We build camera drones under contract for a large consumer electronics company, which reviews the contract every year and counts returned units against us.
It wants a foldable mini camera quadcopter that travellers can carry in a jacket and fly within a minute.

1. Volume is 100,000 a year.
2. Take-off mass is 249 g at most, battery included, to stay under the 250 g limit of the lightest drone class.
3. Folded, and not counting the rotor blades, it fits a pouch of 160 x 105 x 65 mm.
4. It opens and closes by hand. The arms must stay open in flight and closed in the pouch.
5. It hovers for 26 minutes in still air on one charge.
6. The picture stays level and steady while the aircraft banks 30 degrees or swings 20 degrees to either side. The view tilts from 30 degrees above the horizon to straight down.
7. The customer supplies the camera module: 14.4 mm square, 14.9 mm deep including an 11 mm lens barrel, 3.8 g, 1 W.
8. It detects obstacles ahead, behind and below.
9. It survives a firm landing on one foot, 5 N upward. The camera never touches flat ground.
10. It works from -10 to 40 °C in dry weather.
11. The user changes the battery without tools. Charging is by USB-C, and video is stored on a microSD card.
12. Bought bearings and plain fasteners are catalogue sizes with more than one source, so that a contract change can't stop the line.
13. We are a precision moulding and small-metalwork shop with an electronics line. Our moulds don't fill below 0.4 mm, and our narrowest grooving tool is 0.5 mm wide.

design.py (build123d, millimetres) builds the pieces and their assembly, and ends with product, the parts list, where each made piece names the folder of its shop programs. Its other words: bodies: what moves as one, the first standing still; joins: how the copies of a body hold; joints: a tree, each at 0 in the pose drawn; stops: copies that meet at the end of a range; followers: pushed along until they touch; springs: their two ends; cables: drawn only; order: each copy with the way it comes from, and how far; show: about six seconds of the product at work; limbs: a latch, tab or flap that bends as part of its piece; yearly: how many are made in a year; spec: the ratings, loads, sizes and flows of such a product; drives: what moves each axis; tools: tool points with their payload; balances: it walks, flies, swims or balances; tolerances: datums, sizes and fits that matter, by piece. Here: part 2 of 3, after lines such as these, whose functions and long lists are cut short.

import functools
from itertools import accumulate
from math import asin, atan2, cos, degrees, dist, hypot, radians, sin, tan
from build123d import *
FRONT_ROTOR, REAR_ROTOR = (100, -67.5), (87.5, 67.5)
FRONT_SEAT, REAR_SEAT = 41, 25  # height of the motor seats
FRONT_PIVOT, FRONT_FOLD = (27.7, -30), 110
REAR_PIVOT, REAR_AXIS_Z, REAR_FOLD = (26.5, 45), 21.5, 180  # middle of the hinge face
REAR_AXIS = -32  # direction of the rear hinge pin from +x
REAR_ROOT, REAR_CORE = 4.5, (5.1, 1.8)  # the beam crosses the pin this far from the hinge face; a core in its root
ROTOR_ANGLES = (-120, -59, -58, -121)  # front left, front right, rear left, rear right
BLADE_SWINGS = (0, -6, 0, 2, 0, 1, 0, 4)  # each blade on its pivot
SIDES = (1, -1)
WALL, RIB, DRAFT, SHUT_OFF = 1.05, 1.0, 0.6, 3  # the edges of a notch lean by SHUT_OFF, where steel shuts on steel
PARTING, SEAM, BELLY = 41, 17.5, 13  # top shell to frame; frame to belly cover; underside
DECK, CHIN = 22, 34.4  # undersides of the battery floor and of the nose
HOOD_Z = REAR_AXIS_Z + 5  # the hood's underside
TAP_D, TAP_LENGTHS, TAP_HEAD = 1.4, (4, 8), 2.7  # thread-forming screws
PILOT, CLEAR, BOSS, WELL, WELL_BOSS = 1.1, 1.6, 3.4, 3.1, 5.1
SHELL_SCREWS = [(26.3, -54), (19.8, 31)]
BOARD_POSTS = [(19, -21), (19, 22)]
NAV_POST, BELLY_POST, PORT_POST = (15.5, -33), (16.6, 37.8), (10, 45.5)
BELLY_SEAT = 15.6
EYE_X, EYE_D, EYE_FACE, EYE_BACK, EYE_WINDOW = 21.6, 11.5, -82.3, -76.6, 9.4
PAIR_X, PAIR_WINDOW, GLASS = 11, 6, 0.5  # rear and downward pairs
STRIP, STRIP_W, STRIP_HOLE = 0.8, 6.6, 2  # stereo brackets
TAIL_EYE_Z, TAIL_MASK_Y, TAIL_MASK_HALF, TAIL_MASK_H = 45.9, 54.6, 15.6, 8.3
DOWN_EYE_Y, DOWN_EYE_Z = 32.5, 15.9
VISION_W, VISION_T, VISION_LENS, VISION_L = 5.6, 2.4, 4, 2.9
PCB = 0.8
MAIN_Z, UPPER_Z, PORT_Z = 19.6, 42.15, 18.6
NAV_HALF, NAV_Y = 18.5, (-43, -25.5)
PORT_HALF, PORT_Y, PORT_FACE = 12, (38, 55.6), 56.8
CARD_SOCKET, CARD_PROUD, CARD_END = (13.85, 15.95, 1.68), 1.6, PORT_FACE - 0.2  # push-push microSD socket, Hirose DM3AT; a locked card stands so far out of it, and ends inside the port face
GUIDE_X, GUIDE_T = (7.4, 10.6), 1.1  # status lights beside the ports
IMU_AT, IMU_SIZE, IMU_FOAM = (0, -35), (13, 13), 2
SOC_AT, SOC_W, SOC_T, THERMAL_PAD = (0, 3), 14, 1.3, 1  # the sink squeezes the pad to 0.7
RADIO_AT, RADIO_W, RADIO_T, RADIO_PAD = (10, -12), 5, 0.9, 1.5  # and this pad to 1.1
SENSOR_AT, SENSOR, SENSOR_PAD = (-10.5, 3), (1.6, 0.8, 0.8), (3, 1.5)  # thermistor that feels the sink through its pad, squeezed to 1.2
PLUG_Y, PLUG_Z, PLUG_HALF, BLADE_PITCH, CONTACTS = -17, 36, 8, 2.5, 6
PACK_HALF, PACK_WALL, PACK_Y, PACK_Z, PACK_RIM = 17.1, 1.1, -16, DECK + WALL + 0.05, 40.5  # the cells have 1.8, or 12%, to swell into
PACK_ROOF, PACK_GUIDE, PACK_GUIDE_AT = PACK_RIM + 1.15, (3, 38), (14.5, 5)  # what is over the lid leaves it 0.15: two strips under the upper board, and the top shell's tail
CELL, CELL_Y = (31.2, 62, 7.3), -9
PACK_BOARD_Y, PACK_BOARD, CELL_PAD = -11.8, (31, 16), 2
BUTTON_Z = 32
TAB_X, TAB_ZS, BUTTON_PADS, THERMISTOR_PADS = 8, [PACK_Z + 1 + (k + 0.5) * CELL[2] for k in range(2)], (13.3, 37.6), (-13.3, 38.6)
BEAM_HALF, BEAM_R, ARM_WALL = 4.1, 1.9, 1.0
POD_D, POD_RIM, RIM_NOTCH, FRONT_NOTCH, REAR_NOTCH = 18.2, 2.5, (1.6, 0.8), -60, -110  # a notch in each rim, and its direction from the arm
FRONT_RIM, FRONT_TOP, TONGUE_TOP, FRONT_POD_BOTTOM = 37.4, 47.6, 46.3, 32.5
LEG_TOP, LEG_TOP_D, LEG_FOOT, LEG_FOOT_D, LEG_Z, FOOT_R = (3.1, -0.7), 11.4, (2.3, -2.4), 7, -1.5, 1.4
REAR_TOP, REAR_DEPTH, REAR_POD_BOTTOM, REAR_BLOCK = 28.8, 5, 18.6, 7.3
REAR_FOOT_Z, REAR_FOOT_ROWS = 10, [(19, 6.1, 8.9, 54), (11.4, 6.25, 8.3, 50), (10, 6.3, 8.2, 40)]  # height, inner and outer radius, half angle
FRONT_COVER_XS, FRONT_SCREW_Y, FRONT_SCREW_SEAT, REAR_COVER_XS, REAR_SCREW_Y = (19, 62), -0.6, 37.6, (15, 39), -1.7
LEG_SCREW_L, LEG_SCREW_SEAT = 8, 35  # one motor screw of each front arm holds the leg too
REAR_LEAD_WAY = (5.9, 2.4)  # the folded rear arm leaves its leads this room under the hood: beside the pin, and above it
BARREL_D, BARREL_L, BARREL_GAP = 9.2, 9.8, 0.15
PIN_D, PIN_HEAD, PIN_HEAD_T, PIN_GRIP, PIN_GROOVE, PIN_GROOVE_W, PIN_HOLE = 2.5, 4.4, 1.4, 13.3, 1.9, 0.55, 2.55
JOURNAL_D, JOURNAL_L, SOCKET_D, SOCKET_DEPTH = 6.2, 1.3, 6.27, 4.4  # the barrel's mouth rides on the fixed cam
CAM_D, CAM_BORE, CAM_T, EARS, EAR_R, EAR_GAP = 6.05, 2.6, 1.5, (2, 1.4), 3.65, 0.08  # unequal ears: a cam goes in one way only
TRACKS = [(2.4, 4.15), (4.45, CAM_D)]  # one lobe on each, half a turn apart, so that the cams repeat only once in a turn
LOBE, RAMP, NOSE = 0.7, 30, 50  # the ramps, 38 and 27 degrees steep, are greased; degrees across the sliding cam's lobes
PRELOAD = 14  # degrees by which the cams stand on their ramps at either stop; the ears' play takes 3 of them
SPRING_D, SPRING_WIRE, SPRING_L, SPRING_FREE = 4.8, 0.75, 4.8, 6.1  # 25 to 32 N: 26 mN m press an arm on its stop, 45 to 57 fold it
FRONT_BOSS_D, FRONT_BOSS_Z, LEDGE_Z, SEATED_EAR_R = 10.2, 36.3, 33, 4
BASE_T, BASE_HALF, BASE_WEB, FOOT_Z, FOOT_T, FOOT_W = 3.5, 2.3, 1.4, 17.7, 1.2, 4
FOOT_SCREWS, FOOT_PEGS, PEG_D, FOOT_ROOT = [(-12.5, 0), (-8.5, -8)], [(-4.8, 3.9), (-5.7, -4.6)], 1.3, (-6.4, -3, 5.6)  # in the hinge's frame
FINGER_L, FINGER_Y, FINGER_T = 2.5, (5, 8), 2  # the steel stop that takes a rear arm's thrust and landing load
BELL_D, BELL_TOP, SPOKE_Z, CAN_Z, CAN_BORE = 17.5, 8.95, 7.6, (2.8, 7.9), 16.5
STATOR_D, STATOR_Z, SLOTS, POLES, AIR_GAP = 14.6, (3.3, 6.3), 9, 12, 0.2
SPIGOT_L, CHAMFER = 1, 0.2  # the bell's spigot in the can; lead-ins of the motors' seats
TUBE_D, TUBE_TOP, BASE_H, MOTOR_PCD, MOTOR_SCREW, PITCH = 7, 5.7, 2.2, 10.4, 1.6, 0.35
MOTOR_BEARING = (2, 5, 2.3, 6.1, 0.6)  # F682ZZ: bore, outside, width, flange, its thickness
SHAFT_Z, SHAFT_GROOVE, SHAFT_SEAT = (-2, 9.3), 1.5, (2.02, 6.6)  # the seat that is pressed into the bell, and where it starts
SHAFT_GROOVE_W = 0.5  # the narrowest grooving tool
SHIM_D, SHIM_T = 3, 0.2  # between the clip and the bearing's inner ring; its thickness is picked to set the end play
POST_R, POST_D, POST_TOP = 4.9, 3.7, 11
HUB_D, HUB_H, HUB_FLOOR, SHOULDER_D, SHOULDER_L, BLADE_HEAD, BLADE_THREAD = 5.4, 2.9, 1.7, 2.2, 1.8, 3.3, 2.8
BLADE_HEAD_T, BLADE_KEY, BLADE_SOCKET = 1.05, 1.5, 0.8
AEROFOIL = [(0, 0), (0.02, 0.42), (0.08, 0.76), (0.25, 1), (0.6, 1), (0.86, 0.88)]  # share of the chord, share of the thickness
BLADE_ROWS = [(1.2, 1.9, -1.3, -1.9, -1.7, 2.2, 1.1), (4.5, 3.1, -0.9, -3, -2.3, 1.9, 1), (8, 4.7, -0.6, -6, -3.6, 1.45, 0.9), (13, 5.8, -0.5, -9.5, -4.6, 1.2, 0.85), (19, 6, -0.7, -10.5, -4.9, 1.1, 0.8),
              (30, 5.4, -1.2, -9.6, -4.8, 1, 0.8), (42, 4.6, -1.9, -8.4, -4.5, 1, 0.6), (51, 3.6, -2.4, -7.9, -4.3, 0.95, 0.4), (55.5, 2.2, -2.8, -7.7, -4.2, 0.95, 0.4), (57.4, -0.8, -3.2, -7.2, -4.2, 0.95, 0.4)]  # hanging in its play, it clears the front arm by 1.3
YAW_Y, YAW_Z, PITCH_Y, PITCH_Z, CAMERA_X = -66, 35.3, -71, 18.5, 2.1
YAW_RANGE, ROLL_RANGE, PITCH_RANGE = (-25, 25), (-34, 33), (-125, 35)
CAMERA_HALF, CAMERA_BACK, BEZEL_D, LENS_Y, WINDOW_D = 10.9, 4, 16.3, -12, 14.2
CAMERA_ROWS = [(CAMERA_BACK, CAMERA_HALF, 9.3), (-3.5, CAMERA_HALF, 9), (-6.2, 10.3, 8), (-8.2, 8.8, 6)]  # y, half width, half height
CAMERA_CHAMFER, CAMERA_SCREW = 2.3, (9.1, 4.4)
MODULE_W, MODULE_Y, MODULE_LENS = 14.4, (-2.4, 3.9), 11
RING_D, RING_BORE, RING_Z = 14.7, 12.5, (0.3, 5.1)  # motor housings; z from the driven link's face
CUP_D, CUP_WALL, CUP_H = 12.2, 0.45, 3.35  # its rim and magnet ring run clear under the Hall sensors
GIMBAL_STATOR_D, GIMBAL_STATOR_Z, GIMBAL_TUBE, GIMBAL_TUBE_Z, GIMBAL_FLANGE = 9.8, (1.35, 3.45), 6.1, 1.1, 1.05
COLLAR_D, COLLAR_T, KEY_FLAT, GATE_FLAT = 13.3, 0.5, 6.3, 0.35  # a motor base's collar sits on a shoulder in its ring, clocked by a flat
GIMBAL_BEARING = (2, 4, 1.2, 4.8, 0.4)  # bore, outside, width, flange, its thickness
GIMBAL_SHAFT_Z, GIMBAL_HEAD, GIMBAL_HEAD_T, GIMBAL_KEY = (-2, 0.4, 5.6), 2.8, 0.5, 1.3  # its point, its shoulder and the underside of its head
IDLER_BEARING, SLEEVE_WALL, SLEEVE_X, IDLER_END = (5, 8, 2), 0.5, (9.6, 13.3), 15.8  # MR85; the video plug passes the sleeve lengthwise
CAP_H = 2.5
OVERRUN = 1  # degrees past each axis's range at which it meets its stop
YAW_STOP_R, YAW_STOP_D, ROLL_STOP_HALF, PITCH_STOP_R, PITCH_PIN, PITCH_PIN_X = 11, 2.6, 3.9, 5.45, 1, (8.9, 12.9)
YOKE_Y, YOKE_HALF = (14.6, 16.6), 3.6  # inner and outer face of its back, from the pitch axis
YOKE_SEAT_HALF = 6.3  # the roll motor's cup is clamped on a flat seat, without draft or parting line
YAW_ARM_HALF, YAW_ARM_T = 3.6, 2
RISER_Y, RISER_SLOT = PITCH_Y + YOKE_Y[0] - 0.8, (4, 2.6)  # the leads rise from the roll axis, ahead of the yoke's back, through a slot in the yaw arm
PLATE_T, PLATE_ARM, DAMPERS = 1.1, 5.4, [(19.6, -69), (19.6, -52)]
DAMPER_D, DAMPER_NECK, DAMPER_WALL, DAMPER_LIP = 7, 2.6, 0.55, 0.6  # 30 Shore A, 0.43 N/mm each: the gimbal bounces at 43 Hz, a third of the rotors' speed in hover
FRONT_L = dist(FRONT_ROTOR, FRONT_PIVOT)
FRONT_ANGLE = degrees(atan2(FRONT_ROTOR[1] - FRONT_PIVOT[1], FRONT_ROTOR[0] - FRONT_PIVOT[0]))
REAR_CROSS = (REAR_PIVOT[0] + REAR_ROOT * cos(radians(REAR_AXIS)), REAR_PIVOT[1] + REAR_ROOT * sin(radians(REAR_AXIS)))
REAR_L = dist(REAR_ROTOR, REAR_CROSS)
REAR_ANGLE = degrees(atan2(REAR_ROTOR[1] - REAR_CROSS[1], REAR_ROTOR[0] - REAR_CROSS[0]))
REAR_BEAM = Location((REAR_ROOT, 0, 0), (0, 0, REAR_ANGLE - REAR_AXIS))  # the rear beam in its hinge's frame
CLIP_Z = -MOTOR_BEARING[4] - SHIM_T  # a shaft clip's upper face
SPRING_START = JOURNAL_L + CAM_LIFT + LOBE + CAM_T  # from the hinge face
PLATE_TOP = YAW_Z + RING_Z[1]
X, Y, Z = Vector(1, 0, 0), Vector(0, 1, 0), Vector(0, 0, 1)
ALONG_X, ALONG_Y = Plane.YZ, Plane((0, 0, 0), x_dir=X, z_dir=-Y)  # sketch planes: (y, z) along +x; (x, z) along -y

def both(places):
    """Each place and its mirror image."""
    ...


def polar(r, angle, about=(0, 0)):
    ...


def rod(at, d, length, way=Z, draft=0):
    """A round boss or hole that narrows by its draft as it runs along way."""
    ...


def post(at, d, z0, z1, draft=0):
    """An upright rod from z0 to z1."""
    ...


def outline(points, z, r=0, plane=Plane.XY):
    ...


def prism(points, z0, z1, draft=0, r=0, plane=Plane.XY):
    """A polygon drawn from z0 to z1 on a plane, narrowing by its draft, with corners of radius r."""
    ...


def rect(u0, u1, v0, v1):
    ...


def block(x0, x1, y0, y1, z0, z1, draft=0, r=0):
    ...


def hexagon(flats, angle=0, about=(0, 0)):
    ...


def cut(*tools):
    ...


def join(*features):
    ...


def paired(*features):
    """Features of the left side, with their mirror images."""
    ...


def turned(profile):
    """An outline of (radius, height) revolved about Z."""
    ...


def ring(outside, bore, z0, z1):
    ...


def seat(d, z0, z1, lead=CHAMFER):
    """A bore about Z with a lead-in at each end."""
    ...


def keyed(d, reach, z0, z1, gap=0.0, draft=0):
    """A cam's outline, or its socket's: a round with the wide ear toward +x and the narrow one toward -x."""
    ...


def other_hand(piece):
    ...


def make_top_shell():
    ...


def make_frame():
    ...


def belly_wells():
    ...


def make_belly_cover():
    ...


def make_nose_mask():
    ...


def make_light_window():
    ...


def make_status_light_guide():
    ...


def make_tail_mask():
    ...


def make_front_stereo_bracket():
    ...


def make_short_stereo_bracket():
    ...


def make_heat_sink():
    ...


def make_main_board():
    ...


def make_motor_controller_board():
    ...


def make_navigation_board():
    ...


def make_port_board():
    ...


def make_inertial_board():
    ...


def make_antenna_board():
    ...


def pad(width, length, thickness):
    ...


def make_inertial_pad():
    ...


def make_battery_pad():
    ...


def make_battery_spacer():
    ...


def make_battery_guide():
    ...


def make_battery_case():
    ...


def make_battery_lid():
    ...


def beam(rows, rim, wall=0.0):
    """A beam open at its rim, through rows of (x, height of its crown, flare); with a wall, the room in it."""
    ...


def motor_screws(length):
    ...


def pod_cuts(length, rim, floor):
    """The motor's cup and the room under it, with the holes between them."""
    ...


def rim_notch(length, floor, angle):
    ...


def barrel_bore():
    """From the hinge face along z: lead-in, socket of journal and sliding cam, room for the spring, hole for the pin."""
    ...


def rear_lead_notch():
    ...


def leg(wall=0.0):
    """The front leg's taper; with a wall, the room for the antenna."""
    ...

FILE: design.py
@functools.cache
def make_left_front_leg():
    with BuildPart() as cover:
        add(leg())
        fillet(cover.edges().sort_by(Axis.Z)[0], FOOT_R)
        add(post((FRONT_L, 0), POD_D, FRONT_RIM, FRONT_POD_BOTTOM, 1))
        add(prism(rect(5, FRONT_L - 7, -BEAM_HALF, BEAM_HALF), FRONT_RIM, FRONT_RIM - ARM_WALL, 20))
        cut(post((FRONT_L, 0), POD_D - 2 * ARM_WALL, FRONT_RIM + 0.2, FRONT_POD_BOTTOM + ARM_WALL, 1), leg(ARM_WALL))
        join(*(block(FRONT_COVER_XS[0] + 4, FRONT_COVER_XS[1] - 4, side * (BEAM_HALF - 2), side * (BEAM_HALF - 1.1), FRONT_RIM, FRONT_RIM + 0.8) for side in SIDES))  # lips that locate it
        for x in FRONT_COVER_XS:
            add(block(x - 2.4, x + 2.4, FRONT_SCREW_Y - 2.35, FRONT_SCREW_Y + 2.35, FRONT_RIM, FRONT_SCREW_SEAT + 1.1, 1, 1.2))
            cut(post((x, FRONT_SCREW_Y), WELL - 0.2, FRONT_RIM - 2, FRONT_SCREW_SEAT), post((x, FRONT_SCREW_Y), CLEAR, FRONT_RIM, FRONT_RIM + 2))
        at, shoulder, floor = motor_screws(FRONT_L)[1], LEG_SCREW_SEAT + 1.2, FRONT_POD_BOTTOM + 0.5
        join(post(at, 5.3, shoulder, floor, -1), Pos(*at) * Rot(0, 0, 120) * block(0, 3.2, -2.3, 2.3, shoulder, floor, -1), post(at, 3.75, shoulder, FRONT_SEAT - ARM_WALL, 1))
        cut(post(at, 3.5, floor - 1, LEG_SCREW_SEAT, 1), post(at, MOTOR_SCREW + 0.15, floor, FRONT_SEAT))
    return cover.part


def make_right_front_leg():
    return other_hand(make_left_front_leg())


def rear_rows():
    return [(REAR_BLOCK, REAR_TOP - 0.7), (REAR_L - 19, REAR_TOP), (REAR_L - 13, REAR_TOP, 0.7), (REAR_L - 9.4, REAR_SEAT + POD_RIM - 0.3, 1.8)]


def rear_room(wall):
    return beam(rear_rows(), REAR_AXIS_Z, wall)


@functools.cache
def make_left_rear_arm():
    """x runs along the hinge pin from the hinge face; the beam leaves it at a slant."""
    corners = [(REAR_ROOT + 4.9, 0), *(tuple((REAR_BEAM * Pos(REAR_BLOCK, y)).position)[:2] for y in (-BEAM_HALF - 0.05, BEAM_HALF + 0.05))]
    root = [(FINGER_L + 0.2, 0), *corners, (FINGER_L + 0.2, 4.3)]
    wing = [(BARREL_GAP, 0), *corners, (BARREL_GAP, FINGER_Y[1] - 0.4)]  # bears from below on the hinge base's finger
    rows = [(3.2, HOOD_Z - 0.3), (5, REAR_TOP - 0.9), *rear_rows(), (REAR_L - 4.5, REAR_SEAT + POD_RIM - 0.3, 3.5)]
    with BuildPart() as arm:
        join(*(REAR_BEAM * feature for feature in (beam(rows, REAR_AXIS_Z), post((REAR_L, 0), POD_D, REAR_AXIS_Z, REAR_SEAT + POD_RIM, 1))))
        join(prism(root, REAR_AXIS_Z, HOOD_Z - 0.2, 1), prism(wing, REAR_AXIS_Z, REAR_AXIS_Z - REAR_LEAD_WAY[1], 1), ALONG_X.location * post((0, REAR_AXIS_Z), BARREL_D, BARREL_GAP, BARREL_L))
        cut(*(REAR_BEAM * tool for tool in (rear_room(ARM_WALL), *pod_cuts(REAR_L, REAR_AXIS_Z, REAR_SEAT), rear_lead_notch(), rim_notch(REAR_L, REAR_SEAT, REAR_NOTCH))))
        cut(REAR_BEAM * post(REAR_CORE, 1.8, REAR_AXIS_Z - 6, HOOD_Z - 0.4, 0.5))  # core
        cut(*(ALONG_X.location * Pos(0, REAR_AXIS_Z) * tool for tool in barrel_bore()), rod((BARREL_L, 0, REAR_AXIS_Z), PIN_HEAD + 0.3, 3, X))
        for x in REAR_COVER_XS:
            add(REAR_BEAM * (post((x, REAR_SCREW_Y), BOSS - 0.4, REAR_AXIS_Z, REAR_TOP, -DRAFT) & rear_room(ARM_WALL / 2)))
            cut(REAR_BEAM * post((x, REAR_SCREW_Y), PILOT, REAR_AXIS_Z - 1, HOOD_Z - 1.2))
    return arm.part


def make_right_rear_arm():
    return other_hand(make_left_rear_arm())


def rear_cover_rows(start, end):
    low = REAR_AXIS_Z - REAR_DEPTH
    return [(start, low), (REAR_L - 28, low + 0.8), (REAR_L - 19, low + 1.8), (REAR_L - 13, REAR_POD_BOTTOM + 0.1, 0.7), (REAR_L - 9.4, REAR_POD_BOTTOM + 0.1, 1.8), (end, REAR_POD_BOTTOM + 0.1, 3.5)]


def rear_lead_way(more=0.0):
    """What the cover leaves free beside the hinge pin, in the beam's frame."""
    return REAR_BEAM.inverse() * block(-5, 30, -10, REAR_LEAD_WAY[0] + more, REAR_AXIS_Z + 0.5, REAR_AXIS_Z - 6, -1)


def foot_section(z, inner, outer, half):
    """The rear foot is a piece of the pod's wall."""
    a, b = ([Vector(*polar(r, angle, (REAR_L, 0)), z) for angle in (-half, 0, half)] for r in (inner, outer))
    return Wire([Edge.make_three_point_arc(*a), Edge.make_line(a[2], b[2]), Edge.make_three_point_arc(*b[::-1]), Edge.make_line(b[0], a[0])])


@functools.cache
def make_left_rear_arm_cover():
    with BuildPart() as cover:
        join(beam(rear_cover_rows(REAR_BLOCK + 0.2, REAR_L - 4.5), REAR_AXIS_Z), post((REAR_L, 0), POD_D, REAR_AXIS_Z, REAR_POD_BOTTOM, 1))
        cut(rear_lead_way(), beam(rear_cover_rows(REAR_BLOCK + 1.2, REAR_L - 4.2), REAR_AXIS_Z, ARM_WALL) - rear_lead_way(ARM_WALL), post((REAR_L, 0), POD_D - 2 * ARM_WALL, REAR_AXIS_Z + 0.2, REAR_POD_BOTTOM + ARM_WALL, 1))
        add(Solid.make_loft([foot_section(*row) for row in REAR_FOOT_ROWS], ruled=True))
        for x in REAR_COVER_XS:
            add(block(x - 2.5, x + 2.5, 0.6 - BEAM_HALF, REAR_SCREW_Y + 2.5, REAR_AXIS_Z, REAR_AXIS_Z - 3.3 - 0.9 * (x < 20), -1, 0.8))
            cut(post((x, REAR_SCREW_Y), WELL - 0.2, REAR_AXIS_Z - 6, REAR_AXIS_Z - 1.1), post((x, REAR_SCREW_Y), CLEAR, REAR_AXIS_Z - 2, REAR_AXIS_Z + 1))
    return cover.part


def make_right_rear_arm_cover():
    return other_hand(make_left_rear_arm_cover())


# ---- Fold hinges

def lobes(width):
    """A face cam's lobes on z = 0, so many degrees wide at half height: the inner one toward +x, the outer one toward -x."""
    out = []
    for mid, (bore, outside) in zip((0, 180), TRACKS):
        fans = [[polar(r, mid + way * half * k / 2) for r, way in ((5, 1), (0.8, -1)) for k in range(-2, 3)] for half in ((width + RAMP) / 2, (width - RAMP) / 2)]
        out.append(Solid.make_loft([outline(fans[0], 0), outline(fans[1], LOBE)], ruled=True) & ring(outside, bore, 0, LOBE))
    return out


def fixed_lobes(fold):
    """They hold the sliding cam on their ramps at both ends of the fold."""
    return lobes(fold + 2 * PRELOAD - NOSE)


def make_sliding_cam():
    with BuildPart() as cam:
        join(*keyed(CAM_D, EAR_R, -CAM_T, 0), *lobes(NOSE))
        cut(post((0, 0), CAM_BORE, -CAM_T, LOBE))
    return cam.part


def make_front_cam():
    """It is seated in the frame up to z = 0; above stands the journal."""
    with BuildPart() as cam:
        join(*keyed(JOURNAL_D, SEATED_EAR_R, -CAM_T, 0), post((0, 0), JOURNAL_D, 0, JOURNAL_L), *(Pos(0, 0, JOURNAL_L) * lobe for lobe in fixed_lobes(FRONT_FOLD)))
        cut(post((0, 0), PIN_HOLE, -CAM_T, JOURNAL_L + LOBE))
    return cam.part


@functools.cache
def make_left_rear_hinge_base():
    """The rear hinge's fixed cam and stop on a forked foot; x runs along the pin from the hinge face."""
    back, low, high = FOOT_ROOT
    axis, top = (0, 0, REAR_AXIS_Z), REAR_AXIS_Z + FINGER_T
    with BuildPart() as base:
        with BuildSketch(Plane.XY.offset(FOOT_Z)):
            with Locations((back / 2, (low + high) / 2)):
                RectangleRounded(-back, high - low, 0.5)
            for start, (x, y) in zip(((-3, 0), (-3.2, -1.6)), FOOT_SCREWS):
                SlotCenterPoint(((start[0] + x) / 2, (start[1] + y) / 2), (x, y), FOOT_W)
            with Locations(*FOOT_SCREWS):
                Circle(CLEAR / 2 + 0.05, mode=Mode.SUBTRACT)
            with Locations(FOOT_PEGS[0]):
                Circle(PEG_D / 2 + 0.03, mode=Mode.SUBTRACT)
            with Locations(FOOT_PEGS[1]):
                SlotCenterToCenter(0.4, PEG_D + 0.06, rotation=degrees(atan2(FOOT_PEGS[0][1] - FOOT_PEGS[1][1], FOOT_PEGS[0][0] - FOOT_PEGS[1][0])), mode=Mode.SUBTRACT)
        extrude(amount=FOOT_T)
        web = [(-JOURNAL_D / 2, FOOT_Z), (high, FOOT_Z), (FINGER_Y[1], REAR_AXIS_Z), (FINGER_Y[1], top), (0, top), (-JOURNAL_D / 2, REAR_AXIS_Z)]
        join(prism(web, -BASE_WEB, 0, plane=ALONG_X), block(0, FINGER_L, *FINGER_Y, REAR_AXIS_Z, top))
        join(block(-BASE_T, 0, -BASE_HALF, BASE_HALF, FOOT_Z, REAR_AXIS_Z), rod(axis, 2 * BASE_HALF, BASE_T, -X), rod((-BASE_WEB, 0, REAR_AXIS_Z), JOURNAL_D, BASE_WEB + JOURNAL_L, X))
        join(*(Plane((JOURNAL_L, 0, REAR_AXIS_Z), x_dir=-Z, z_dir=X).location * lobe for lobe in fixed_lobes(REAR_FOLD)))
        cut(rod((-BASE_T, 0, REAR_AXIS_Z), PIN_HOLE, BASE_T + JOURNAL_L + LOBE, X))
    return base.part


def make_right_rear_hinge_base():
    return other_hand(make_left_rear_hinge_base())


def hinge_pin_outline():
    r, end = PIN_D / 2, -PIN_GRIP - 1.3
    return [(0, PIN_HEAD_T), (PIN_HEAD / 2 - 0.3, PIN_HEAD_T), (PIN_HEAD / 2, PIN_HEAD_T - 0.3), (PIN_HEAD / 2, 0), (r, 0), (r, end + 0.3), (r - 0.3, end), (0, end)]


def make_hinge_pin():
    """Its head bears at z = 0; the groove takes a DIN 6799 clip of size 1.9."""
    with BuildPart() as pin:
        add(turned(hinge_pin_outline()))
        cut(ring(PIN_D + 1, PIN_GROOVE, -PIN_GRIP - PIN_GROOVE_W, -PIN_GRIP))
    return pin.part


def make_hinge_spring():
    """The coil's envelope at its fitted length."""
    with BuildPart() as spring:
        add(ring(SPRING_D, SPRING_D - 2 * SPRING_WIRE, 0, SPRING_L))
    return spring.part


# ---- Rotor motor and blades

def make_motor_base():
    r = TUBE_D / 2 - 0.02
    with BuildPart() as base:
        with BuildSketch():
            Circle(TUBE_D / 2 + 0.8)
            with PolarLocations(MOTOR_PCD / 2 - 1, 3):
                SlotCenterToCenter(2, 3.7)
        extrude(amount=BASE_H, taper=2)
        join(post((0, 0), TUBE_D + 1.3, BASE_H, STATOR_Z[0], 3), turned([(0, STATOR_Z[0]), (r, STATOR_Z[0]), (r, TUBE_TOP - CHAMFER), (r - CHAMFER, TUBE_TOP), (0, TUBE_TOP)]))
        cut(seat(MOTOR_BEARING[1], 0, TUBE_TOP), *(post(at, MOTOR_SCREW, -1, BASE_H + 1) for at in motor_screws(0)))
    return base.part


def make_motor_bell():
    """Spigot and shaft seat are turned in one setting; with its magnet ring and shaft it is balanced to G6.3, by putty inside the rim."""
    hub, r, low = TUBE_TOP + MOTOR_BEARING[4], CAN_BORE / 2 - 0.02, CAN_Z[1] - SPIGOT_L
    with BuildPart() as bell:
        add(turned([(7.15, low), (r - CHAMFER, low), (r, low + CHAMFER), (r, CAN_Z[1]), (BELL_D / 2, CAN_Z[1]), (BELL_D / 2, BELL_TOP - 0.15), (BELL_D / 2 - 0.15, BELL_TOP), (7.15, BELL_TOP)]))
        with BuildSketch(Plane.XY.offset(SPOKE_Z)):
            Rectangle(15, POST_D + 0.4)
            Rectangle(1.3, 15)
        extrude(amount=BELL_TOP - SPOKE_Z)
        add(turned([(0, hub), (1.4, hub), (2.4, hub + 0.4), (2.4, SHAFT_Z[1]), (0, SHAFT_Z[1])]))
        join(*(post((side * POST_R, 0), POST_D, BELL_TOP, POST_TOP) for side in SIDES), block(-POST_R, POST_R, -1.4, 1.4, BELL_TOP, SHAFT_Z[1]))  # blade posts, and the rib that takes their pull
        cut(post((0, 0), MOTOR_BEARING[0], hub - 1, POST_TOP), post((0, 0), MOTOR_BEARING[0] + 0.3, hub, hub + 0.3, 45), *(post((side * POST_R, 0), MOTOR_SCREW, SPOKE_Z - 1, POST_TOP + 1) for side in SIDES))
    return bell.part


def motor_shaft_outline(stock=0.0):
    r, tight, (low, high) = MOTOR_BEARING[0] / 2, SHAFT_SEAT[0] / 2, SHAFT_Z
    sides = [(r + stock, low + 0.3), (r + stock, high - 0.3)] if stock else [(r, low + 0.3), (r, SHAFT_SEAT[1]), (tight, SHAFT_SEAT[1]), (tight, high - 0.3)]
    return [(0, low), (r - 0.2, low), *sides, (r - 0.2, high), (0, high)]


def make_motor_shaft():
    """The groove takes a DIN 6799 clip of size 1.5. Pressed home on an anvil under the hub, it ends flush with the bell."""
    with BuildPart() as shaft:
        add(turned(motor_shaft_outline()))
        cut(ring(3, SHAFT_GROOVE, CLIP_Z - SHAFT_GROOVE_W, CLIP_Z))
    return shaft.part


def blade_section(row, face=0):
    """Points from the leading edge to the trailing edge: on the upper face (1), the lower one (-1), or the camber between them."""
    x, y0, z0, y1, z1, thick, edge = row
    halves = [*((t, share * thick / 2) for t, share in AEROFOIL), (1, edge / 2)]
    return [Vector(x, y0 + (y1 - y0) * t, HUB_H + z0 + (z1 - z0) * t + 0.2 * (y0 - y1) * t * (1 - t) + face * half) for t, half in halves]


@functools.cache
def make_anticlockwise_blade():
    """Its hub stands on z = 0, and it points along x."""
    sections, steps = [], [t ** 0.5 for t, _ in AEROFOIL] + [1]
    for row in BLADE_ROWS:
        top, under = (Edge.make_spline(blade_section(row, face), parameters=steps) for face in SIDES)
        sections.append(Wire([top, Edge.make_line(top @ 1, under @ 1), under]))
    with BuildPart() as blade:
        join(Solid.make_loft(sections), post((0, 0), HUB_D, 0, HUB_H))
        cut(post((0, 0), SHOULDER_D + 0.1, -1, HUB_H), post((0, 0), BLADE_HEAD + 0.2, HUB_FLOOR, HUB_H + 1))
    return blade.part


def make_clockwise_blade():
    return other_hand(make_anticlockwise_blade())


def make_blade_screw():
    """An M1.6 shoulder screw; its shoulder bears at z = 0."""
    r, top = MOTOR_SCREW / 2, SHOULDER_L + BLADE_HEAD_T
    with BuildPart() as screw:
        add(turned([(0, -BLADE_THREAD), (r - 0.15, -BLADE_THREAD), (r, 0.15 - BLADE_THREAD), (r, -0.35), (r - 0.11, -0.35), (r - 0.11, 0), (SHOULDER_D / 2, 0), (SHOULDER_D / 2, SHOULDER_L),
                    (BLADE_HEAD / 2, SHOULDER_L), (BLADE_HEAD / 2, top - 0.2), (BLADE_HEAD / 2 - 0.2, top), (0, top)]))
        cut(prism(hexagon(BLADE_KEY, 30), top - BLADE_SOCKET, top + 1))
    return screw.part


# ---- Gimbal. A motor's z runs from the face of the link that it drives; the camera's origin is on the pitch axis

def collar(gap=0.0, above=0.0):
    """A motor base's collar with its flat, or the room for it."""
    low, top = RING_Z[1] - COLLAR_T, RING_Z[1] + above
    return post((0, 0), COLLAR_D + 2 * gap, low, top) & block(-9, 9, -9, KEY_FLAT + gap / 2, low, top)


def make_gimbal_motor_base():
    low, top, stop = RING_Z[1] - GIMBAL_FLANGE, RING_Z[1], GIMBAL_STATOR_Z[1]
    r, spigot = GIMBAL_TUBE / 2 - 0.02, RING_BORE / 2 - 0.02
    with BuildPart() as base:
        add(turned([(0, GIMBAL_TUBE_Z), (r - CHAMFER, GIMBAL_TUBE_Z), (r, GIMBAL_TUBE_Z + CHAMFER), (r, stop), (r + 0.4, stop), (r + 0.4, low), (spigot - CHAMFER, low), (spigot, low + CHAMFER), (spigot, top), (0, top)]))
        add(collar())
        cut(seat(GIMBAL_BEARING[1], GIMBAL_TUBE_Z, top), block(4.2, 7, -0.9, 0.9, low - 1, top + 1))  # bearing seats; notch for the leads
        cut(block(-7, GATE_FLAT - RING_BORE / 2, -4, 4, low - 1, top + 1))  # keeps the gate's stub out of the seat
    return base.part


def make_gimbal_rotor_cup():
    """The shaft centres it, and clamps it on the link that it drives."""
    r, hub, bore, shoulder = CUP_D / 2, GIMBAL_TUBE_Z - GIMBAL_BEARING[4], GIMBAL_BEARING[0] / 2 + 0.01, GIMBAL_SHAFT_Z[1]
    with BuildPart() as cup:
        add(turned([(0, 0), (r, 0), (r, CUP_H), (r - CUP_WALL, CUP_H), (r - CUP_WALL, 0.5), (1.55, 0.5), (1.4, hub), (bore, hub), (bore, shoulder), (0, shoulder)]))
        cut(post((0, 0), MOTOR_SCREW + 0.05, -1, 1))
    return cup.part


def gimbal_shaft_outline(thread_r=MOTOR_SCREW / 2, stock=0.0):
    (point, shoulder, under), r, head = GIMBAL_SHAFT_Z, GIMBAL_BEARING[0] / 2 + stock, GIMBAL_HEAD / 2
    blank, top = (MOTOR_SCREW - 0.65 * PITCH) / 2, under + GIMBAL_HEAD_T
    stem = [(thread_r - 0.15, point), (thread_r, point + 0.15), (thread_r, shoulder - PITCH), (blank, shoulder - PITCH)] if thread_r > blank else [(blank, point)]
    return [(0, point), *stem, (blank, shoulder), (r, shoulder), (r, under - stock), (head, under - stock), (head, top - 0.2), (head - 0.2, top), (0, top)]


def make_gimbal_shaft():
    """An M1.6 shoulder screw, its shank ground to size and length; its low head keeps the link on the bearings, and turns clear under the cap."""
    top = GIMBAL_SHAFT_Z[2] + GIMBAL_HEAD_T
    with BuildPart() as shaft:
        add(turned(gimbal_shaft_outline()))
        cut(prism(hexagon(GIMBAL_KEY, 30), top - BLADE_SOCKET, top + 1))
    return shaft.part


def make_gimbal_motor_cap():
    r, top = RING_D / 2 - 0.05, RING_Z[1] + CAP_H
    with BuildPart() as cap:
        add(turned([(0, top), (r - 0.4, top), (r, top - 0.4), (r, RING_Z[1]), (r - WALL, RING_Z[1]), (r - WALL, top - WALL), (0, top - WALL)]))
    return cap.part


def make_idler_cap():
    r = RING_BORE / 2
    with BuildPart() as cap:
        add(turned([(0, 1.3), (r - 1.2, 1.3), (r + 0.3, 0.9), (r + 0.3, 0), (r - 0.03, 0), (r - 0.03, -0.5), (r - 1.05, -0.5), (r - 1.05, 0.1), (0, 0.25)]))
    return cap.part


def make_idler_sleeve():
    """The camera's hollow trunnion, through which the video cable leaves."""
    with BuildPart() as sleeve:
        add(ring(IDLER_BEARING[0], IDLER_BEARING[0] - 2 * SLEEVE_WALL, *SLEEVE_X))
    return sleeve.part


def camera_section(y, half, high, chamfer=CAMERA_CHAMFER):
    side = [(half - chamfer, -high), (half, chamfer - high), (half, high - chamfer), (half - chamfer, high)]
    return outline([*side, *((-x, z) for x, z in side[::-1])], -y, 0.8, ALONG_Y)


def camera_room(less=0.0):
    rows = [(CAMERA_BACK + 0.2, 9.8, 8.2), (-3.2, 9.45, 7.85), (-5.6, 9.1, 7), (-7.1, 8, 5.3)]
    return Solid.make_loft([camera_section(y - less * (y < 0), half + less, high + less, 1.7) for y, half, high in rows], ruled=True)


def camera_screws():
    return [(side * CAMERA_SCREW[0], side * CAMERA_SCREW[1]) for side in SIDES]


def make_camera_housing(bored=True):
    with BuildPart() as housing:
        join(Solid.make_loft([camera_section(*row) for row in CAMERA_ROWS], ruled=True), rod((0, -3, 0), BEZEL_D + 0.5, -3 - LENS_Y, -Y, 1.6))
        chamfer(housing.edges().sort_by(Axis.Y)[0], 0.3)
        cut(camera_room(), rod((0, -2, 0), BEZEL_D - 1.9, 8.2, -Y, 3))
        cut(rod((0, 0, 0), MODULE_LENS + 0.1, 14, -Y), rod((0, LENS_Y + GLASS + 0.2, 0), WINDOW_D + 0.1, 1, -Y))
        add(prism(rect(-10.2, -8.7, -1.8, 1.8), -2.5, 8, -2, plane=ALONG_Y) & camera_room(0.5))  # pad for the pitch shaft
        for x, z in camera_screws():
            add(rod((x, CAMERA_BACK, z), 3.2, 12, -Y, -2) & camera_room(0.8))
        if bored:
            cut(*(rod((x, CAMERA_BACK, z), MOTOR_SCREW, 2.6, -Y) for x, z in camera_screws()), *(rod((x, CAMERA_BACK, z), MOTOR_SCREW - 0.35, 3.4, -Y) for x, z in camera_screws()))
            cut(rod((-8, 0, 0), MOTOR_SCREW, 4, -X), rod((8, 0, 0), IDLER_BEARING[0] + 0.1, 4, X), rod((8, 0, -PITCH_STOP_R), PITCH_PIN + 0.05, 4, X))
    return housing.part


def make_camera_back():
    y, half, high = CAMERA_ROWS[0]
    with BuildPart() as back:
        add(Solid.extrude(Face(camera_section(y, half, high)), Y * 1.1))
        add(prism(rect(-7.3, 7.3, -8.4, 8.4), -y - 1.1, -y - 3.1, 25, 2, ALONG_Y))
        cut(prism(rect(-6.5, 6.5, -7.6, 7.6), -y + 0.1, -y - 2, 20, 1.4, ALONG_Y))
        cut(*(rod((x, y - 1, z), MOTOR_SCREW + 0.2, 3, Y) for x, z in camera_screws()))
    return back.part


def yoke_cable_ways():
    """A groove in each arm, its mouth in the ear, and a window to the inside of the yoke."""
    inner = CAMERA_HALF + RING_Z[0]
    return (prism(rect(7.8, YOKE_Y[0] - 0.1, -2.2, 2.2), inner + 1.9, 18, -3, plane=ALONG_X), prism(rect(5, 9, -0.8, 0.8), inner + 2.5, 18, plane=ALONG_X),
            prism(rect(10.2, YOKE_Y[0] - 0.2, -0.9, 0.9), inner - 2.5, 18, -2, 0.6, ALONG_X))

def yoke_cores():
    """The ears' bores as cast: the idler's side, then the motor's."""
    inner = CAMERA_HALF + RING_Z[0]
    return rod((IDLER_END, 0, 0), IDLER_BEARING[1] - 0.3, IDLER_END - inner, -X, 3), rod((-CAMERA_HALF - RING_Z[1], 0, 0), RING_BORE - 0.5, RING_Z[1] - RING_Z[0], X, 3) + facing((-CAMERA_HALF, 0, 0), -X, Y) * collar(0.06, 0.1)


def pitch_stop_slot():
    """In the idler's ear; the camera's pin runs from end to end of it."""
    with BuildPart() as slot:
        with BuildSketch(ALONG_X.offset(CAMERA_HALF + RING_Z[0] + IDLER_BEARING[2])):
            with BuildLine() as arc:
                CenterArc((0, 0), PITCH_STOP_R, -90 - PITCH_RANGE[1], PITCH_RANGE[1] - PITCH_RANGE[0])
            SlotArc(arc.edge(), PITCH_PIN + 0.35)
        extrude(amount=-IDLER_BEARING[2], taper=2)
    return slot.part


def yoke_seat(y0, y1):
    return block(-CAMERA_X - YOKE_SEAT_HALF, -CAMERA_X + YOKE_SEAT_HALF, y0, y1, -YOKE_HALF, YOKE_HALF)


def make_roll_yoke(bored=True):
    inner, left, right = CAMERA_HALF + RING_Z[0], -CAMERA_HALF - RING_Z[1], IDLER_END
    near, far = YOKE_Y
    plan = [(left + 0.1, 5), (left + 0.1, far - 4), (left + 4, far), (right - 4, far), (right - 0.1, far - 4), (right - 0.1, 5),
            (inner + 0.1, 5), (inner + 0.1, near - 2), (inner - 2, near), (2 - inner, near), (-inner - 0.1, near - 2), (-inner - 0.1, 5)]
    with BuildPart() as yoke:
        join(prism(plan, 0, YOKE_HALF, 1.5), prism(plan, 0, -YOKE_HALF, 1.5), yoke_seat(far - 1, far))
        join(rod((-inner, 0, 0), RING_D, -left - inner, -X), rod((inner, 0, 0), RING_D, right - inner, X))
        cut(*yoke_cores(), pitch_stop_slot(), rod((right, 0, 0), RING_BORE, right - inner - IDLER_BEARING[2], -X, 2))
        cut(*paired(*yoke_cable_ways()), *(prism(rect(-inner, inner, -9, 8), 0, side * RING_D, -1) for side in SIDES))  # draft on the ears' inner faces
        if bored:
            cut(rod((1 - inner, 0, 0), RING_BORE, 8, -X), rod((inner - 1, 0, 0), IDLER_BEARING[1], 5, X), rod((-CAMERA_X, near - 1, 0), MOTOR_SCREW, 5, Y))
    return yoke.part


def riser_slot():
    top, y, (wide, long) = YAW_Z - PITCH_Z, RISER_Y - PITCH_Y - YOKE_Y[1], RISER_SLOT
    return block(-wide / 2, wide / 2, y - long / 2, y + long / 2, top - YAW_ARM_T - 0.5, top + 0.1, -2, 0.8)


def make_yaw_arm(bored=True):
    """Its origin is on the roll axis, at the yoke's back."""
    top, nose = YAW_Z - PITCH_Z, YAW_Y - PITCH_Y - YOKE_Y[1]
    near, far = RING_Z
    with BuildPart() as arm:
        add(rod((0, far, 0), RING_D + 0.2, far - near, -Y, 1.5))
        add(prism(rect(-YAW_ARM_HALF - 0.6, YAW_ARM_HALF + 0.6, 5, top + 1), -far, -near, 1.5, plane=ALONG_Y))
        add(prism(rect(-YAW_ARM_HALF - 0.4, YAW_ARM_HALF + 0.4, top - YAW_ARM_T - 0.3, top + 1), -near, -nose + 4.5, 1.2, plane=ALONG_Y))
        lean = radians(OVERRUN - ROLL_RANGE[0])
        lug = (YOKE_HALF + ROLL_STOP_HALF * sin(lean)) / cos(lean)
        add(prism(rect(-ROLL_STOP_HALF, ROLL_STOP_HALF, lug, lug + 1.6), -near, 1.7, 2, plane=ALONG_Y))  # roll stop: the yoke's back meets its corners
        cut(block(-6, 6, -20, 8, top, top + 2), *paired(prism([(1.5, nose - 4.6), (5, nose - 4.6), (5, nose - 1)], top - 4, top + 1)))
        cut(rod((0, far, 0), RING_BORE - 0.5, 6, -Y, 3), facing((0, 0, 0), Y, Z) * collar(0.06, 0.1), riser_slot())  # cored
        if bored:
            cut(rod((0, -1, 0), RING_BORE, 8, Y), post((0, nose), MOTOR_SCREW, top - 4, top + 1))
        cut(prism(rect(-2.6, 2.6, 7.8, top - 1.4), -far - 0.1, -near - 1.3, 3, 0.8, ALONG_Y), prism(rect(-0.9, 0.9, 5.5, 9), -far - 0.1, -far + 1.8, plane=ALONG_Y))  # cable way
    return arm.part


def make_gimbal_plate():
    with BuildPart() as plate:
        with BuildSketch(Plane.XY.offset(PLATE_TOP - PLATE_T)):
            for x, y in both(DAMPERS):
                SlotCenterPoint((x / 2, (y + YAW_Y) / 2), (x, y), PLATE_ARM)
            with Locations((0, DAMPERS[1][1])):
                SlotCenterToCenter(2 * DAMPERS[1][0], 3)
            with Locations(*both(DAMPERS)):
                Circle(DAMPER_NECK / 2, mode=Mode.SUBTRACT)
        extrude(amount=PLATE_T)
        add(post((0, YAW_Y), COLLAR_D + 2, PLATE_TOP, PLATE_TOP - 2.8))
        stop = polar(YAW_STOP_R, 90 - YAW_RANGE[1] - OVERRUN - degrees(asin((YAW_ARM_HALF + 0.3 + YAW_STOP_D / 2) / YAW_STOP_R)), (0, YAW_Y))
        join(*(post(at, YAW_STOP_D, PLATE_TOP - PLATE_T, YAW_Z - 1.5, 0.6) for at in both([stop])))  # yaw stops
        cut(post((0, YAW_Y), RING_BORE, YAW_Z, PLATE_TOP + 1), facing((0, YAW_Y, YAW_Z), Z, Y) * collar(0.06, 0.1))
    return plate.part


def damper_room():
    """The bell's inside, open below, and the bore in its neck."""
    r, roof = DAMPER_D / 2 - DAMPER_WALL, PLATE_TOP - PLATE_T - CHIN - 0.7 - DAMPER_WALL
    return turned([(0, -30), (r, -30), (r, roof - 0.2), (r - 0.2, roof), (1, roof + 0.1), (0.7, roof + 0.4), (0.7, 9), (0, 9)])


def make_damper():
    """A thin bell whose flat roof is the spring. Its skirt stands through the chin's floor, z = 0 at the floor's underside; its neck through the plate."""
    neck, r, lip, high = DAMPER_NECK / 2, DAMPER_D / 2, DAMPER_LIP, PLATE_TOP - PLATE_T - CHIN
    roof, top = high - 0.7, high + PLATE_T
    with BuildPart() as damper:
        add(turned([(0, -1), (r, -1), (r + lip, -0.5), (r + lip, 0), (r, 0), (r, WALL), (r + lip, WALL), (r + lip, WALL + 0.55), (r, WALL + 0.85), (r, roof - 0.4), (r - 0.4, roof), (neck + lip, roof + 0.1),
                    (neck + lip, high), (neck, high), (neck, top), (neck + lip, top), (neck + lip, top + 0.3), (neck, top + 1), (0, top + 1)]))
        cut(damper_room())
    return damper.part


# ---- Bought parts

def solid(*features, less=()):
    with BuildPart() as bought:
        join(*features)
        cut(*less)
    return bought.part


def pan_screw(d, length, head, high, point):
    shank = [(0, -length), (d / 2 - (0.55 if point > 0.5 else 0.2), -length), (d / 2, point - length), (d / 2, 0)]
    cross = [block(-w, w, -h, h, high - 0.6, high + 1) for w, h in ((0.75, 0.17), (0.17, 0.75))]
    return solid(turned([*shank, (head / 2, 0), (head / 2, high / 2), (head / 3, high), (0, high)]), less=cross)


def e_clip(groove, outside, thickness):
    return solid(ring(outside, groove, 0, thickness), less=[prism([(0, -0.42 * groove), (3, -0.6 * groove), (3, 0.6 * groove), (0, 0.42 * groove)], -1, 1)])


def bearing_rings(bore, outside, width, flange=0, thickness=0):
    """Inner and outer ring, standing on z = 0 with the flange at the foot."""
    split = bore + 0.4 * (outside - bore)
    return solid(ring(split, bore, 0, width)), solid(ring(outside, split + 0.1, 0.02, width), *([ring(flange, split + 0.1, 0.02, thickness)] if flange else []))


def stator_parts(outside, bore, zs, ends):
    """A nine-slot core and its windings, which stand out at both ends."""
    r0, r1, wide = bore / 2 + 0.055 * outside, 0.455 * outside, 0.075 * outside
    turns = [Rot(0, 0, 360 * k / SLOTS) for k in range(SLOTS)]
    teeth = [turn * block(r0 - 0.3, r1 + 0.2, -wide / 2, wide / 2, *zs) for turn in turns]
    shoes = ring(outside, 2 * r1, *zs).cut(*(turn * Rot(0, 0, 180 / SLOTS) * block(r1 - 1, outside, -0.4, 0.4, 0, 9) for turn in turns))
    core = solid(ring(2 * r0, bore, *zs), *teeth, shoes)
    coils = [turn * prism(rect(-1.25 * wide, 1.25 * wide, zs[0] - ends, zs[1] + ends), r0 + 0.03, r1 - 0.2, r=0.9 * ends, plane=ALONG_X) for turn in turns]
    return core, solid(*coils, ring(2 * r0 + 0.8, 2 * r0 + 0.2, zs[0] - ends / 2, zs[0] - 0.05), less=teeth)


def magnets(outside, bore, zs):
    return ring(outside, bore, *zs).cut(*(Rot(0, 0, 360 * k / POLES) * block(0, outside, -0.2, 0.2, 0, 9) for k in range(POLES)))


def contact_xs():
    return [BLADE_PITCH * (k - (CONTACTS - 1) / 2) for k in range(CONTACTS)]


def contact_blades(gap=0.0):
    return [block(x - 0.25, x + 0.25, PLUG_Y - 1, PACK_BOARD_Y - 0.7 + gap, PLUG_Z + 0.9 - gap, PLUG_Z + 3.4 + gap) for x in contact_xs()]


# ---- Places

FRONT_FOOT = tuple((Location((*FRONT_PIVOT, 0), (0, 0, FRONT_ANGLE)) * Pos(FRONT_L + LEG_FOOT[0], LEG_FOOT[1])).position)[1] + LEG_FOOT_D / 2 - FOOT_R
REAR_HEEL = polar(REAR_FOOT_ROWS[-1][2], REAR_ANGLE + REAR_FOOT_ROWS[-1][3], REAR_ROTOR)[1]
STANCE = degrees(atan2(REAR_FOOT_Z - LEG_Z, REAR_HEEL - FRONT_FOOT))  # it stands nose-up
AIRFRAME = Rot(-STANCE, 0, 0) * Pos(0, 0, -LEG_Z + FRONT_FOOT * tan(radians(STANCE)))


def at(x=0.0, y=0.0, z=0.0):
    return AIRFRAME * Pos(x, y, z)


def facing(origin, way, across=None):
    """A place whose z runs along way."""
    return Plane(origin, x_dir=across or (Y if abs(Vector(way).X) > 0.5 else X), z_dir=way).location


def sided(side, place, angle):
    return at(side * place[0], place[1]) * Rot(0, 0, angle if side > 0 else 180 - angle)


FLIP = Rot(180, 0, 0)
FRONT_ARMS = [sided(side, FRONT_PIVOT, FRONT_ANGLE) for side in SIDES]
REAR_HINGES = [sided(side, REAR_PIVOT, REAR_AXIS) for side in SIDES]
REAR_ARMS = [sided(side, REAR_CROSS, REAR_ANGLE) for side in SIDES]
ARMS = list(zip(FRONT_ARMS + REAR_ARMS, SIDES * 2))
MOTORS = [arm * Pos(FRONT_L, 0, FRONT_SEAT) for arm in FRONT_ARMS] + [arm * Pos(REAR_L, 0, REAR_SEAT) for arm in REAR_ARMS]
MOTOR_HOLES = [(0, 2), (0, 1), (0, 1, 2), (0, 1, 2)]  # those that take a short screw
ROTORS = [at(x, y, z) * Rot(0, 0, angle) for (x, y), z, angle in zip(both([FRONT_ROTOR, REAR_ROTOR]), (FRONT_SEAT, FRONT_SEAT, REAR_SEAT, REAR_SEAT), ROTOR_ANGLES)]
BLADES = [rotor * Rot(0, 0, turn) * Pos(POST_R, 0, POST_TOP) for rotor in ROTORS for turn in (0, 180)]
SWUNG = [place * Pos(0, 0, 0.05) * Rot(0, 0, swing) for place, swing in zip(BLADES, BLADE_SWINGS)]
PINS = [at(*p, LEDGE_Z + PIN_GRIP) * Rot(0, 0, 90) for p in both([FRONT_PIVOT])] + [hinge * facing((BARREL_L, 0, REAR_AXIS_Z), X, Z) for hinge in REAR_HINGES]
HINGE_FACES = [*(arm * facing((0, 0, FRONT_BOSS_Z), Z, side * Y) for arm, side in ARMS[:2]), *(hinge * facing((0, 0, REAR_AXIS_Z), X, side * Y) for hinge, side in zip(REAR_HINGES, SIDES))]
SPRINGS = [face * Pos(0, 0, SPRING_START) for face in HINGE_FACES]
CAMERA = at(CAMERA_X, PITCH_Y, PITCH_Z)
ROLL_FACE = (0, PITCH_Y + YOKE_Y[1], PITCH_Z)
GIMBAL_MOTORS = [AIRFRAME * facing((0, YAW_Y, YAW_Z), Z, Y), AIRFRAME * facing(ROLL_FACE, Y, Z), CAMERA * facing((-CAMERA_HALF, 0, 0), -X, Y)]  # yaw, roll, pitch
IDLER = CAMERA * facing((0, 0, 0), X)
STRIPS = [AIRFRAME * facing((0, EYE_BACK + STRIP, PARTING), -Y), AIRFRAME * facing((0, TAIL_MASK_Y - STRIP, TAIL_EYE_Z), Y), AIRFRAME * facing((0, DOWN_EYE_Y, DOWN_EYE_Z + STRIP), -Z)]
VISION = [strip * Pos(side * half, 0, 0) for strip, half in zip(STRIPS, (EYE_X, PAIR_X, PAIR_X)) for side in SIDES]
# the thread-forming screws: top shell 1-4, belly 5-8, controller 9-12, navigation 13-14, port 15-16, rear hinges 17-20, arm covers 21-28
SCREWS = [*(at(*p, PARTING - 1.1) * FLIP for p in both(SHELL_SCREWS)), *(at(*p, BELLY_SEAT - 1.1) * FLIP for p in belly_wells()),
          *(at(*p, UPPER_Z + PCB) for p in both([*BOARD_POSTS, NAV_POST])), *(at(*p, PORT_Z) * FLIP for p in both([PORT_POST])),
          *(hinge * Pos(x, side * y, FOOT_Z) * FLIP for hinge, side in zip(REAR_HINGES, SIDES) for x, y in FOOT_SCREWS),
          *(arm * Pos(x, side * FRONT_SCREW_Y, FRONT_SCREW_SEAT) * FLIP for arm, side in ARMS[:2] for x in FRONT_COVER_XS),
          *(arm * Pos(x, side * REAR_SCREW_Y, REAR_AXIS_Z - 1.1) * FLIP for arm, side in ARMS[2:] for x in REAR_COVER_XS)]

if __name__ == "__main__":
    tapping_screw, sink_screw = (pan_screw(TAP_D, length, TAP_HEAD, 1.16, 1.12) for length in TAP_LENGTHS)
    machine_screw, leg_screw = (pan_screw(MOTOR_SCREW, length, 3.2, 1.3, 0.19) for length in (3, LEG_SCREW_L))
    hinge_clip, shaft_clip = e_clip(PIN_GROOVE, 4.5, 0.5), e_clip(SHAFT_GROOVE, 4, 0.4)
    shaft_shim = solid(ring(SHIM_D, MOTOR_BEARING[0] + 0.05, 0, SHIM_T))
    motor_inner, motor_outer = bearing_rings(*MOTOR_BEARING)
    gimbal_inner, gimbal_outer = bearing_rings(*GIMBAL_BEARING)
    idler_inner, idler_outer = bearing_rings(*IDLER_BEARING)
    motor_bearings = [motor * end for motor in MOTORS for end in (Pos(0, 0, -MOTOR_BEARING[4]), Pos(0, 0, TUBE_TOP + MOTOR_BEARING[4]) * FLIP)]
    gimbal_bearings = [motor * end for motor in GIMBAL_MOTORS for end in (Pos(0, 0, GIMBAL_TUBE_Z - GIMBAL_BEARING[4]), Pos(0, 0, RING_Z[1] + GIMBAL_BEARING[4]) * FLIP)]
    stator, winding = stator_parts(STATOR_D, TUBE_D, STATOR_Z, 0.8)
    gimbal_stator, gimbal_winding = stator_parts(GIMBAL_STATOR_D, GIMBAL_TUBE, GIMBAL_STATOR_Z, 0.4)
    magnet_ring = solid(ring(BELL_D, CAN_BORE, *CAN_Z), magnets(CAN_BORE, STATOR_D + 2 * AIR_GAP, (STATOR_Z[0] - 0.2, STATOR_Z[1] + 0.3)))
    gimbal_magnet = solid(ring(CUP_D - 2 * CUP_WALL - 0.04, GIMBAL_STATOR_D + 0.3, 0.5, CUP_H - 0.05))
    hall_z = RING_Z[1] - GIMBAL_FLANGE
    hall_sensors = solid(ring(RING_BORE - 1, GIMBAL_TUBE + 1, hall_z - 0.12, hall_z), *(Rot(0, 0, a) * block(4.7, 5.6, -0.5, 0.5, hall_z - 0.42, hall_z - 0.1) for a in (135, 210)))
    cable_bush = solid(ring(IDLER_BEARING[0] - 2 * SLEEVE_WALL - 0.04, 3.2, SLEEVE_X[0] - 0.4, SLEEVE_X[1] + 0.1), less=[block(-0.1, 0.1, 0, 3, 0, 20)])  # slit, to go over the video cable
    stop_pin = solid(post((0, 0), PITCH_PIN, 0, PITCH_PIN_X[1] - PITCH_PIN_X[0]))
    camera_module = solid(prism(rect(-MODULE_W / 2, MODULE_W / 2, -MODULE_W / 2, MODULE_W / 2), -MODULE_Y[1], -MODULE_Y[0], r=1, plane=ALONG_Y), rod((0, MODULE_Y[0], 0), MODULE_LENS, 8.6, -Y),
                          less=[rod((0, LENS_Y + 0.9, 0), 9.2, 2, Y, 50)])
    vision_camera = solid(block(-VISION_W / 2, VISION_W / 2, -VISION_W / 2, VISION_W / 2, -VISION_T, 0, r=0.6), post((0, 0), VISION_LENS, 0, VISION_L - 0.9), less=[post((0, 0), 2.6, VISION_L - 0.8, VISION_L - 1.3, 45)])
    lens_window, eye_window, small_window = (solid(post((0, 0), d, 0, GLASS)) for d in (WINDOW_D, EYE_WINDOW - 0.3, PAIR_WINDOW))
    battery_plug = solid(block(-PLUG_HALF, PLUG_HALF, PLUG_Y - 4, PLUG_Y, PLUG_Z, UPPER_Z), *contact_blades())
    battery_socket = solid(block(-PLUG_HALF, PLUG_HALF, PACK_Y + 0.1, PACK_BOARD_Y, PLUG_Z, PACK_RIM - 0.2), less=contact_blades(0.3))
    usb_socket = solid(prism(rect(-4.47, 4.47, PORT_Z - 3.2, PORT_Z), -49.6, -PORT_FACE, r=1.3, plane=ALONG_Y), less=[prism(rect(-4.17, 4.17, PORT_Z - 2.88, PORT_Z - 0.32), -50.6, -58, r=1.1, plane=ALONG_Y)])  # USB-C
    usb_socket = solid(usb_socket, block(-3.3, 3.3, 50, 55, PORT_Z - 1.95, PORT_Z - 1.25))
    card_mouth, card_floor = CARD_END - CARD_PROUD, PORT_Z + PCB
    card_socket = solid(block(-CARD_SOCKET[0] / 2, CARD_SOCKET[0] / 2, card_mouth - CARD_SOCKET[1], card_mouth, card_floor, card_floor + CARD_SOCKET[2]),
                        less=[block(-5.6, 5.6, CARD_END - 16, CARD_END, card_floor + 0.35, card_floor + 1.45)])  # microSD, 11 x 15 x 1, with 1 of overtravel
    power_button = solid(block(-3.2, 3.2, 54.6, 56.2, BUTTON_Z - 3.2, BUTTON_Z + 3.2), rod((0, 56, BUTTON_Z), 5, 1.4, Y))
    cell = solid(prism(rect(-CELL[0] / 2, CELL[0] / 2, 0, CELL[2]), 0, -CELL[1], r=1.2, plane=ALONG_Y))
    front_cam, sliding_cam, hinge_pin, hinge_spring = make_front_cam(), make_sliding_cam(), make_hinge_pin(), make_hinge_spring()
    motor_base, motor_bell, motor_shaft, blade_screw = make_motor_base(), make_motor_bell(), make_motor_shaft(), make_blade_screw()
    anticlockwise, clockwise, antenna, short_bracket = make_anticlockwise_blade(), make_clockwise_blade(), make_antenna_board(), make_short_stereo_bracket()
    light_guide, pack_guide = make_status_light_guide(), make_battery_guide()
    gimbal_base, gimbal_cup, gimbal_shaft, gimbal_cap, damper = make_gimbal_motor_base(), make_gimbal_rotor_cup(), make_gimbal_shaft(), make_gimbal_motor_cap(), make_damper()
    assembly = Compound(children=[
        AIRFRAME * make_frame(),  # Frame-1
        AIRFRAME * make_top_shell(),  # Top shell-1
        AIRFRAME * make_belly_cover(),  # Belly cover-1
        AIRFRAME * make_nose_mask(),  # Nose mask-1
        AIRFRAME * make_light_window(),  # Light window-1
        AIRFRAME * make_tail_mask(),  # Tail mask-1
        *[AIRFRAME * facing((side * sum(GUIDE_X) / 2, PORT_Y[1] + 0.1, (SEAM + DECK - 0.05) / 2), Y, -side * X) * light_guide for side in SIDES],  # Status light guide
        STRIPS[0] * make_front_stereo_bracket(),  # Front stereo bracket-1
        *[strip * short_bracket for strip in STRIPS[1:]],  # Short stereo bracket
        *[place * vision_camera for place in VISION],  # Vision camera
        *[AIRFRAME * facing((side * EYE_X, EYE_FACE + GLASS + 0.2, PARTING), -Y) * eye_window for side in SIDES],  # Eye window
        *[place * Pos(0, 0, STRIP + z) * small_window for place, z in zip(VISION[2:], (1.35, 1.35, 2.3, 2.3))],  # Sensor window
        STRIPS[0] * Pos(0, -0.9, STRIP) * pad(8, 4.4, 1.2),  # Nose light-1
        at(z=MAIN_Z) * make_main_board(),  # Main board-1
        at(*SOC_AT, MAIN_Z - SOC_T) * pad(SOC_W, SOC_W, SOC_T),  # Processor-1
        at(*SOC_AT, MAIN_Z - SOC_T - THERMAL_PAD) * pad(SOC_W, SOC_W, THERMAL_PAD),  # Thermal pad-1
        at(*RADIO_AT, MAIN_Z - RADIO_T) * solid(block(-RADIO_W / 2, RADIO_W / 2, -RADIO_W / 2, RADIO_W / 2, 0, RADIO_T)),  # Radio-1
        at(*RADIO_AT, MAIN_Z - RADIO_T - RADIO_PAD) * pad(RADIO_W, RADIO_W, RADIO_PAD),  # Radio thermal pad-1
        at(*SENSOR_AT, MAIN_Z - SENSOR[2]) * solid(block(-SENSOR[0] / 2, SENSOR[0] / 2, -SENSOR[1] / 2, SENSOR[1] / 2, 0, SENSOR[2])),  # Sink thermistor-1
        at(*SENSOR_AT, MAIN_Z - SENSOR[2] - SENSOR_PAD[1]) * pad(SENSOR_PAD[0], SENSOR_PAD[0], SENSOR_PAD[1]),  # Sink thermistor pad-1
        AIRFRAME * make_heat_sink(),  # Heat sink-1
        at(z=UPPER_Z) * make_motor_controller_board(),  # Motor controller board-1
        *[at(*p, PACK_ROOF) * pack_guide for p in both([PACK_GUIDE_AT])],  # Battery guide
        AIRFRAME * battery_plug,  # Battery plug-1
        at(z=UPPER_Z) * make_navigation_board(),  # Navigation board-1
        at(0, sum(NAV_Y) / 2, UPPER_Z + PCB) * pad(12, 12, 4),  # Patch antenna-1
        at(z=PORT_Z) * make_port_board(),  # Port board-1
        AIRFRAME * usb_socket,  # USB socket-1
        AIRFRAME * card_socket,  # Card socket-1
        at(*IMU_AT, DECK + WALL) * make_inertial_pad(),  # Inertial pad-1
        at(*IMU_AT, DECK + WALL + IMU_FOAM) * make_inertial_board(),  # Inertial board-1
        AIRFRAME * make_battery_case(),  # Battery case-1
        AIRFRAME * make_battery_lid(),  # Battery lid-1
        *[at(0, CELL_Y, PACK_Z + 1 + k * CELL[2]) * cell for k in range(2)],  # Cell
        at(0, CELL_Y + CELL[1] / 2, PACK_Z + 1 + 2 * CELL[2]) * make_battery_pad(),  # Battery pad-1
        at(THERMISTOR_PADS[0] + 2, CELL_Y + 5, PACK_Z + 1 + 2 * CELL[2]) * pad(3.6, 8, 0.5),  # Cell thermistor-1
        AIRFRAME * facing((0, CELL_Y, PACK_Z + 1 + CELL[2]), -Y) * make_battery_spacer(),  # Battery spacer-1
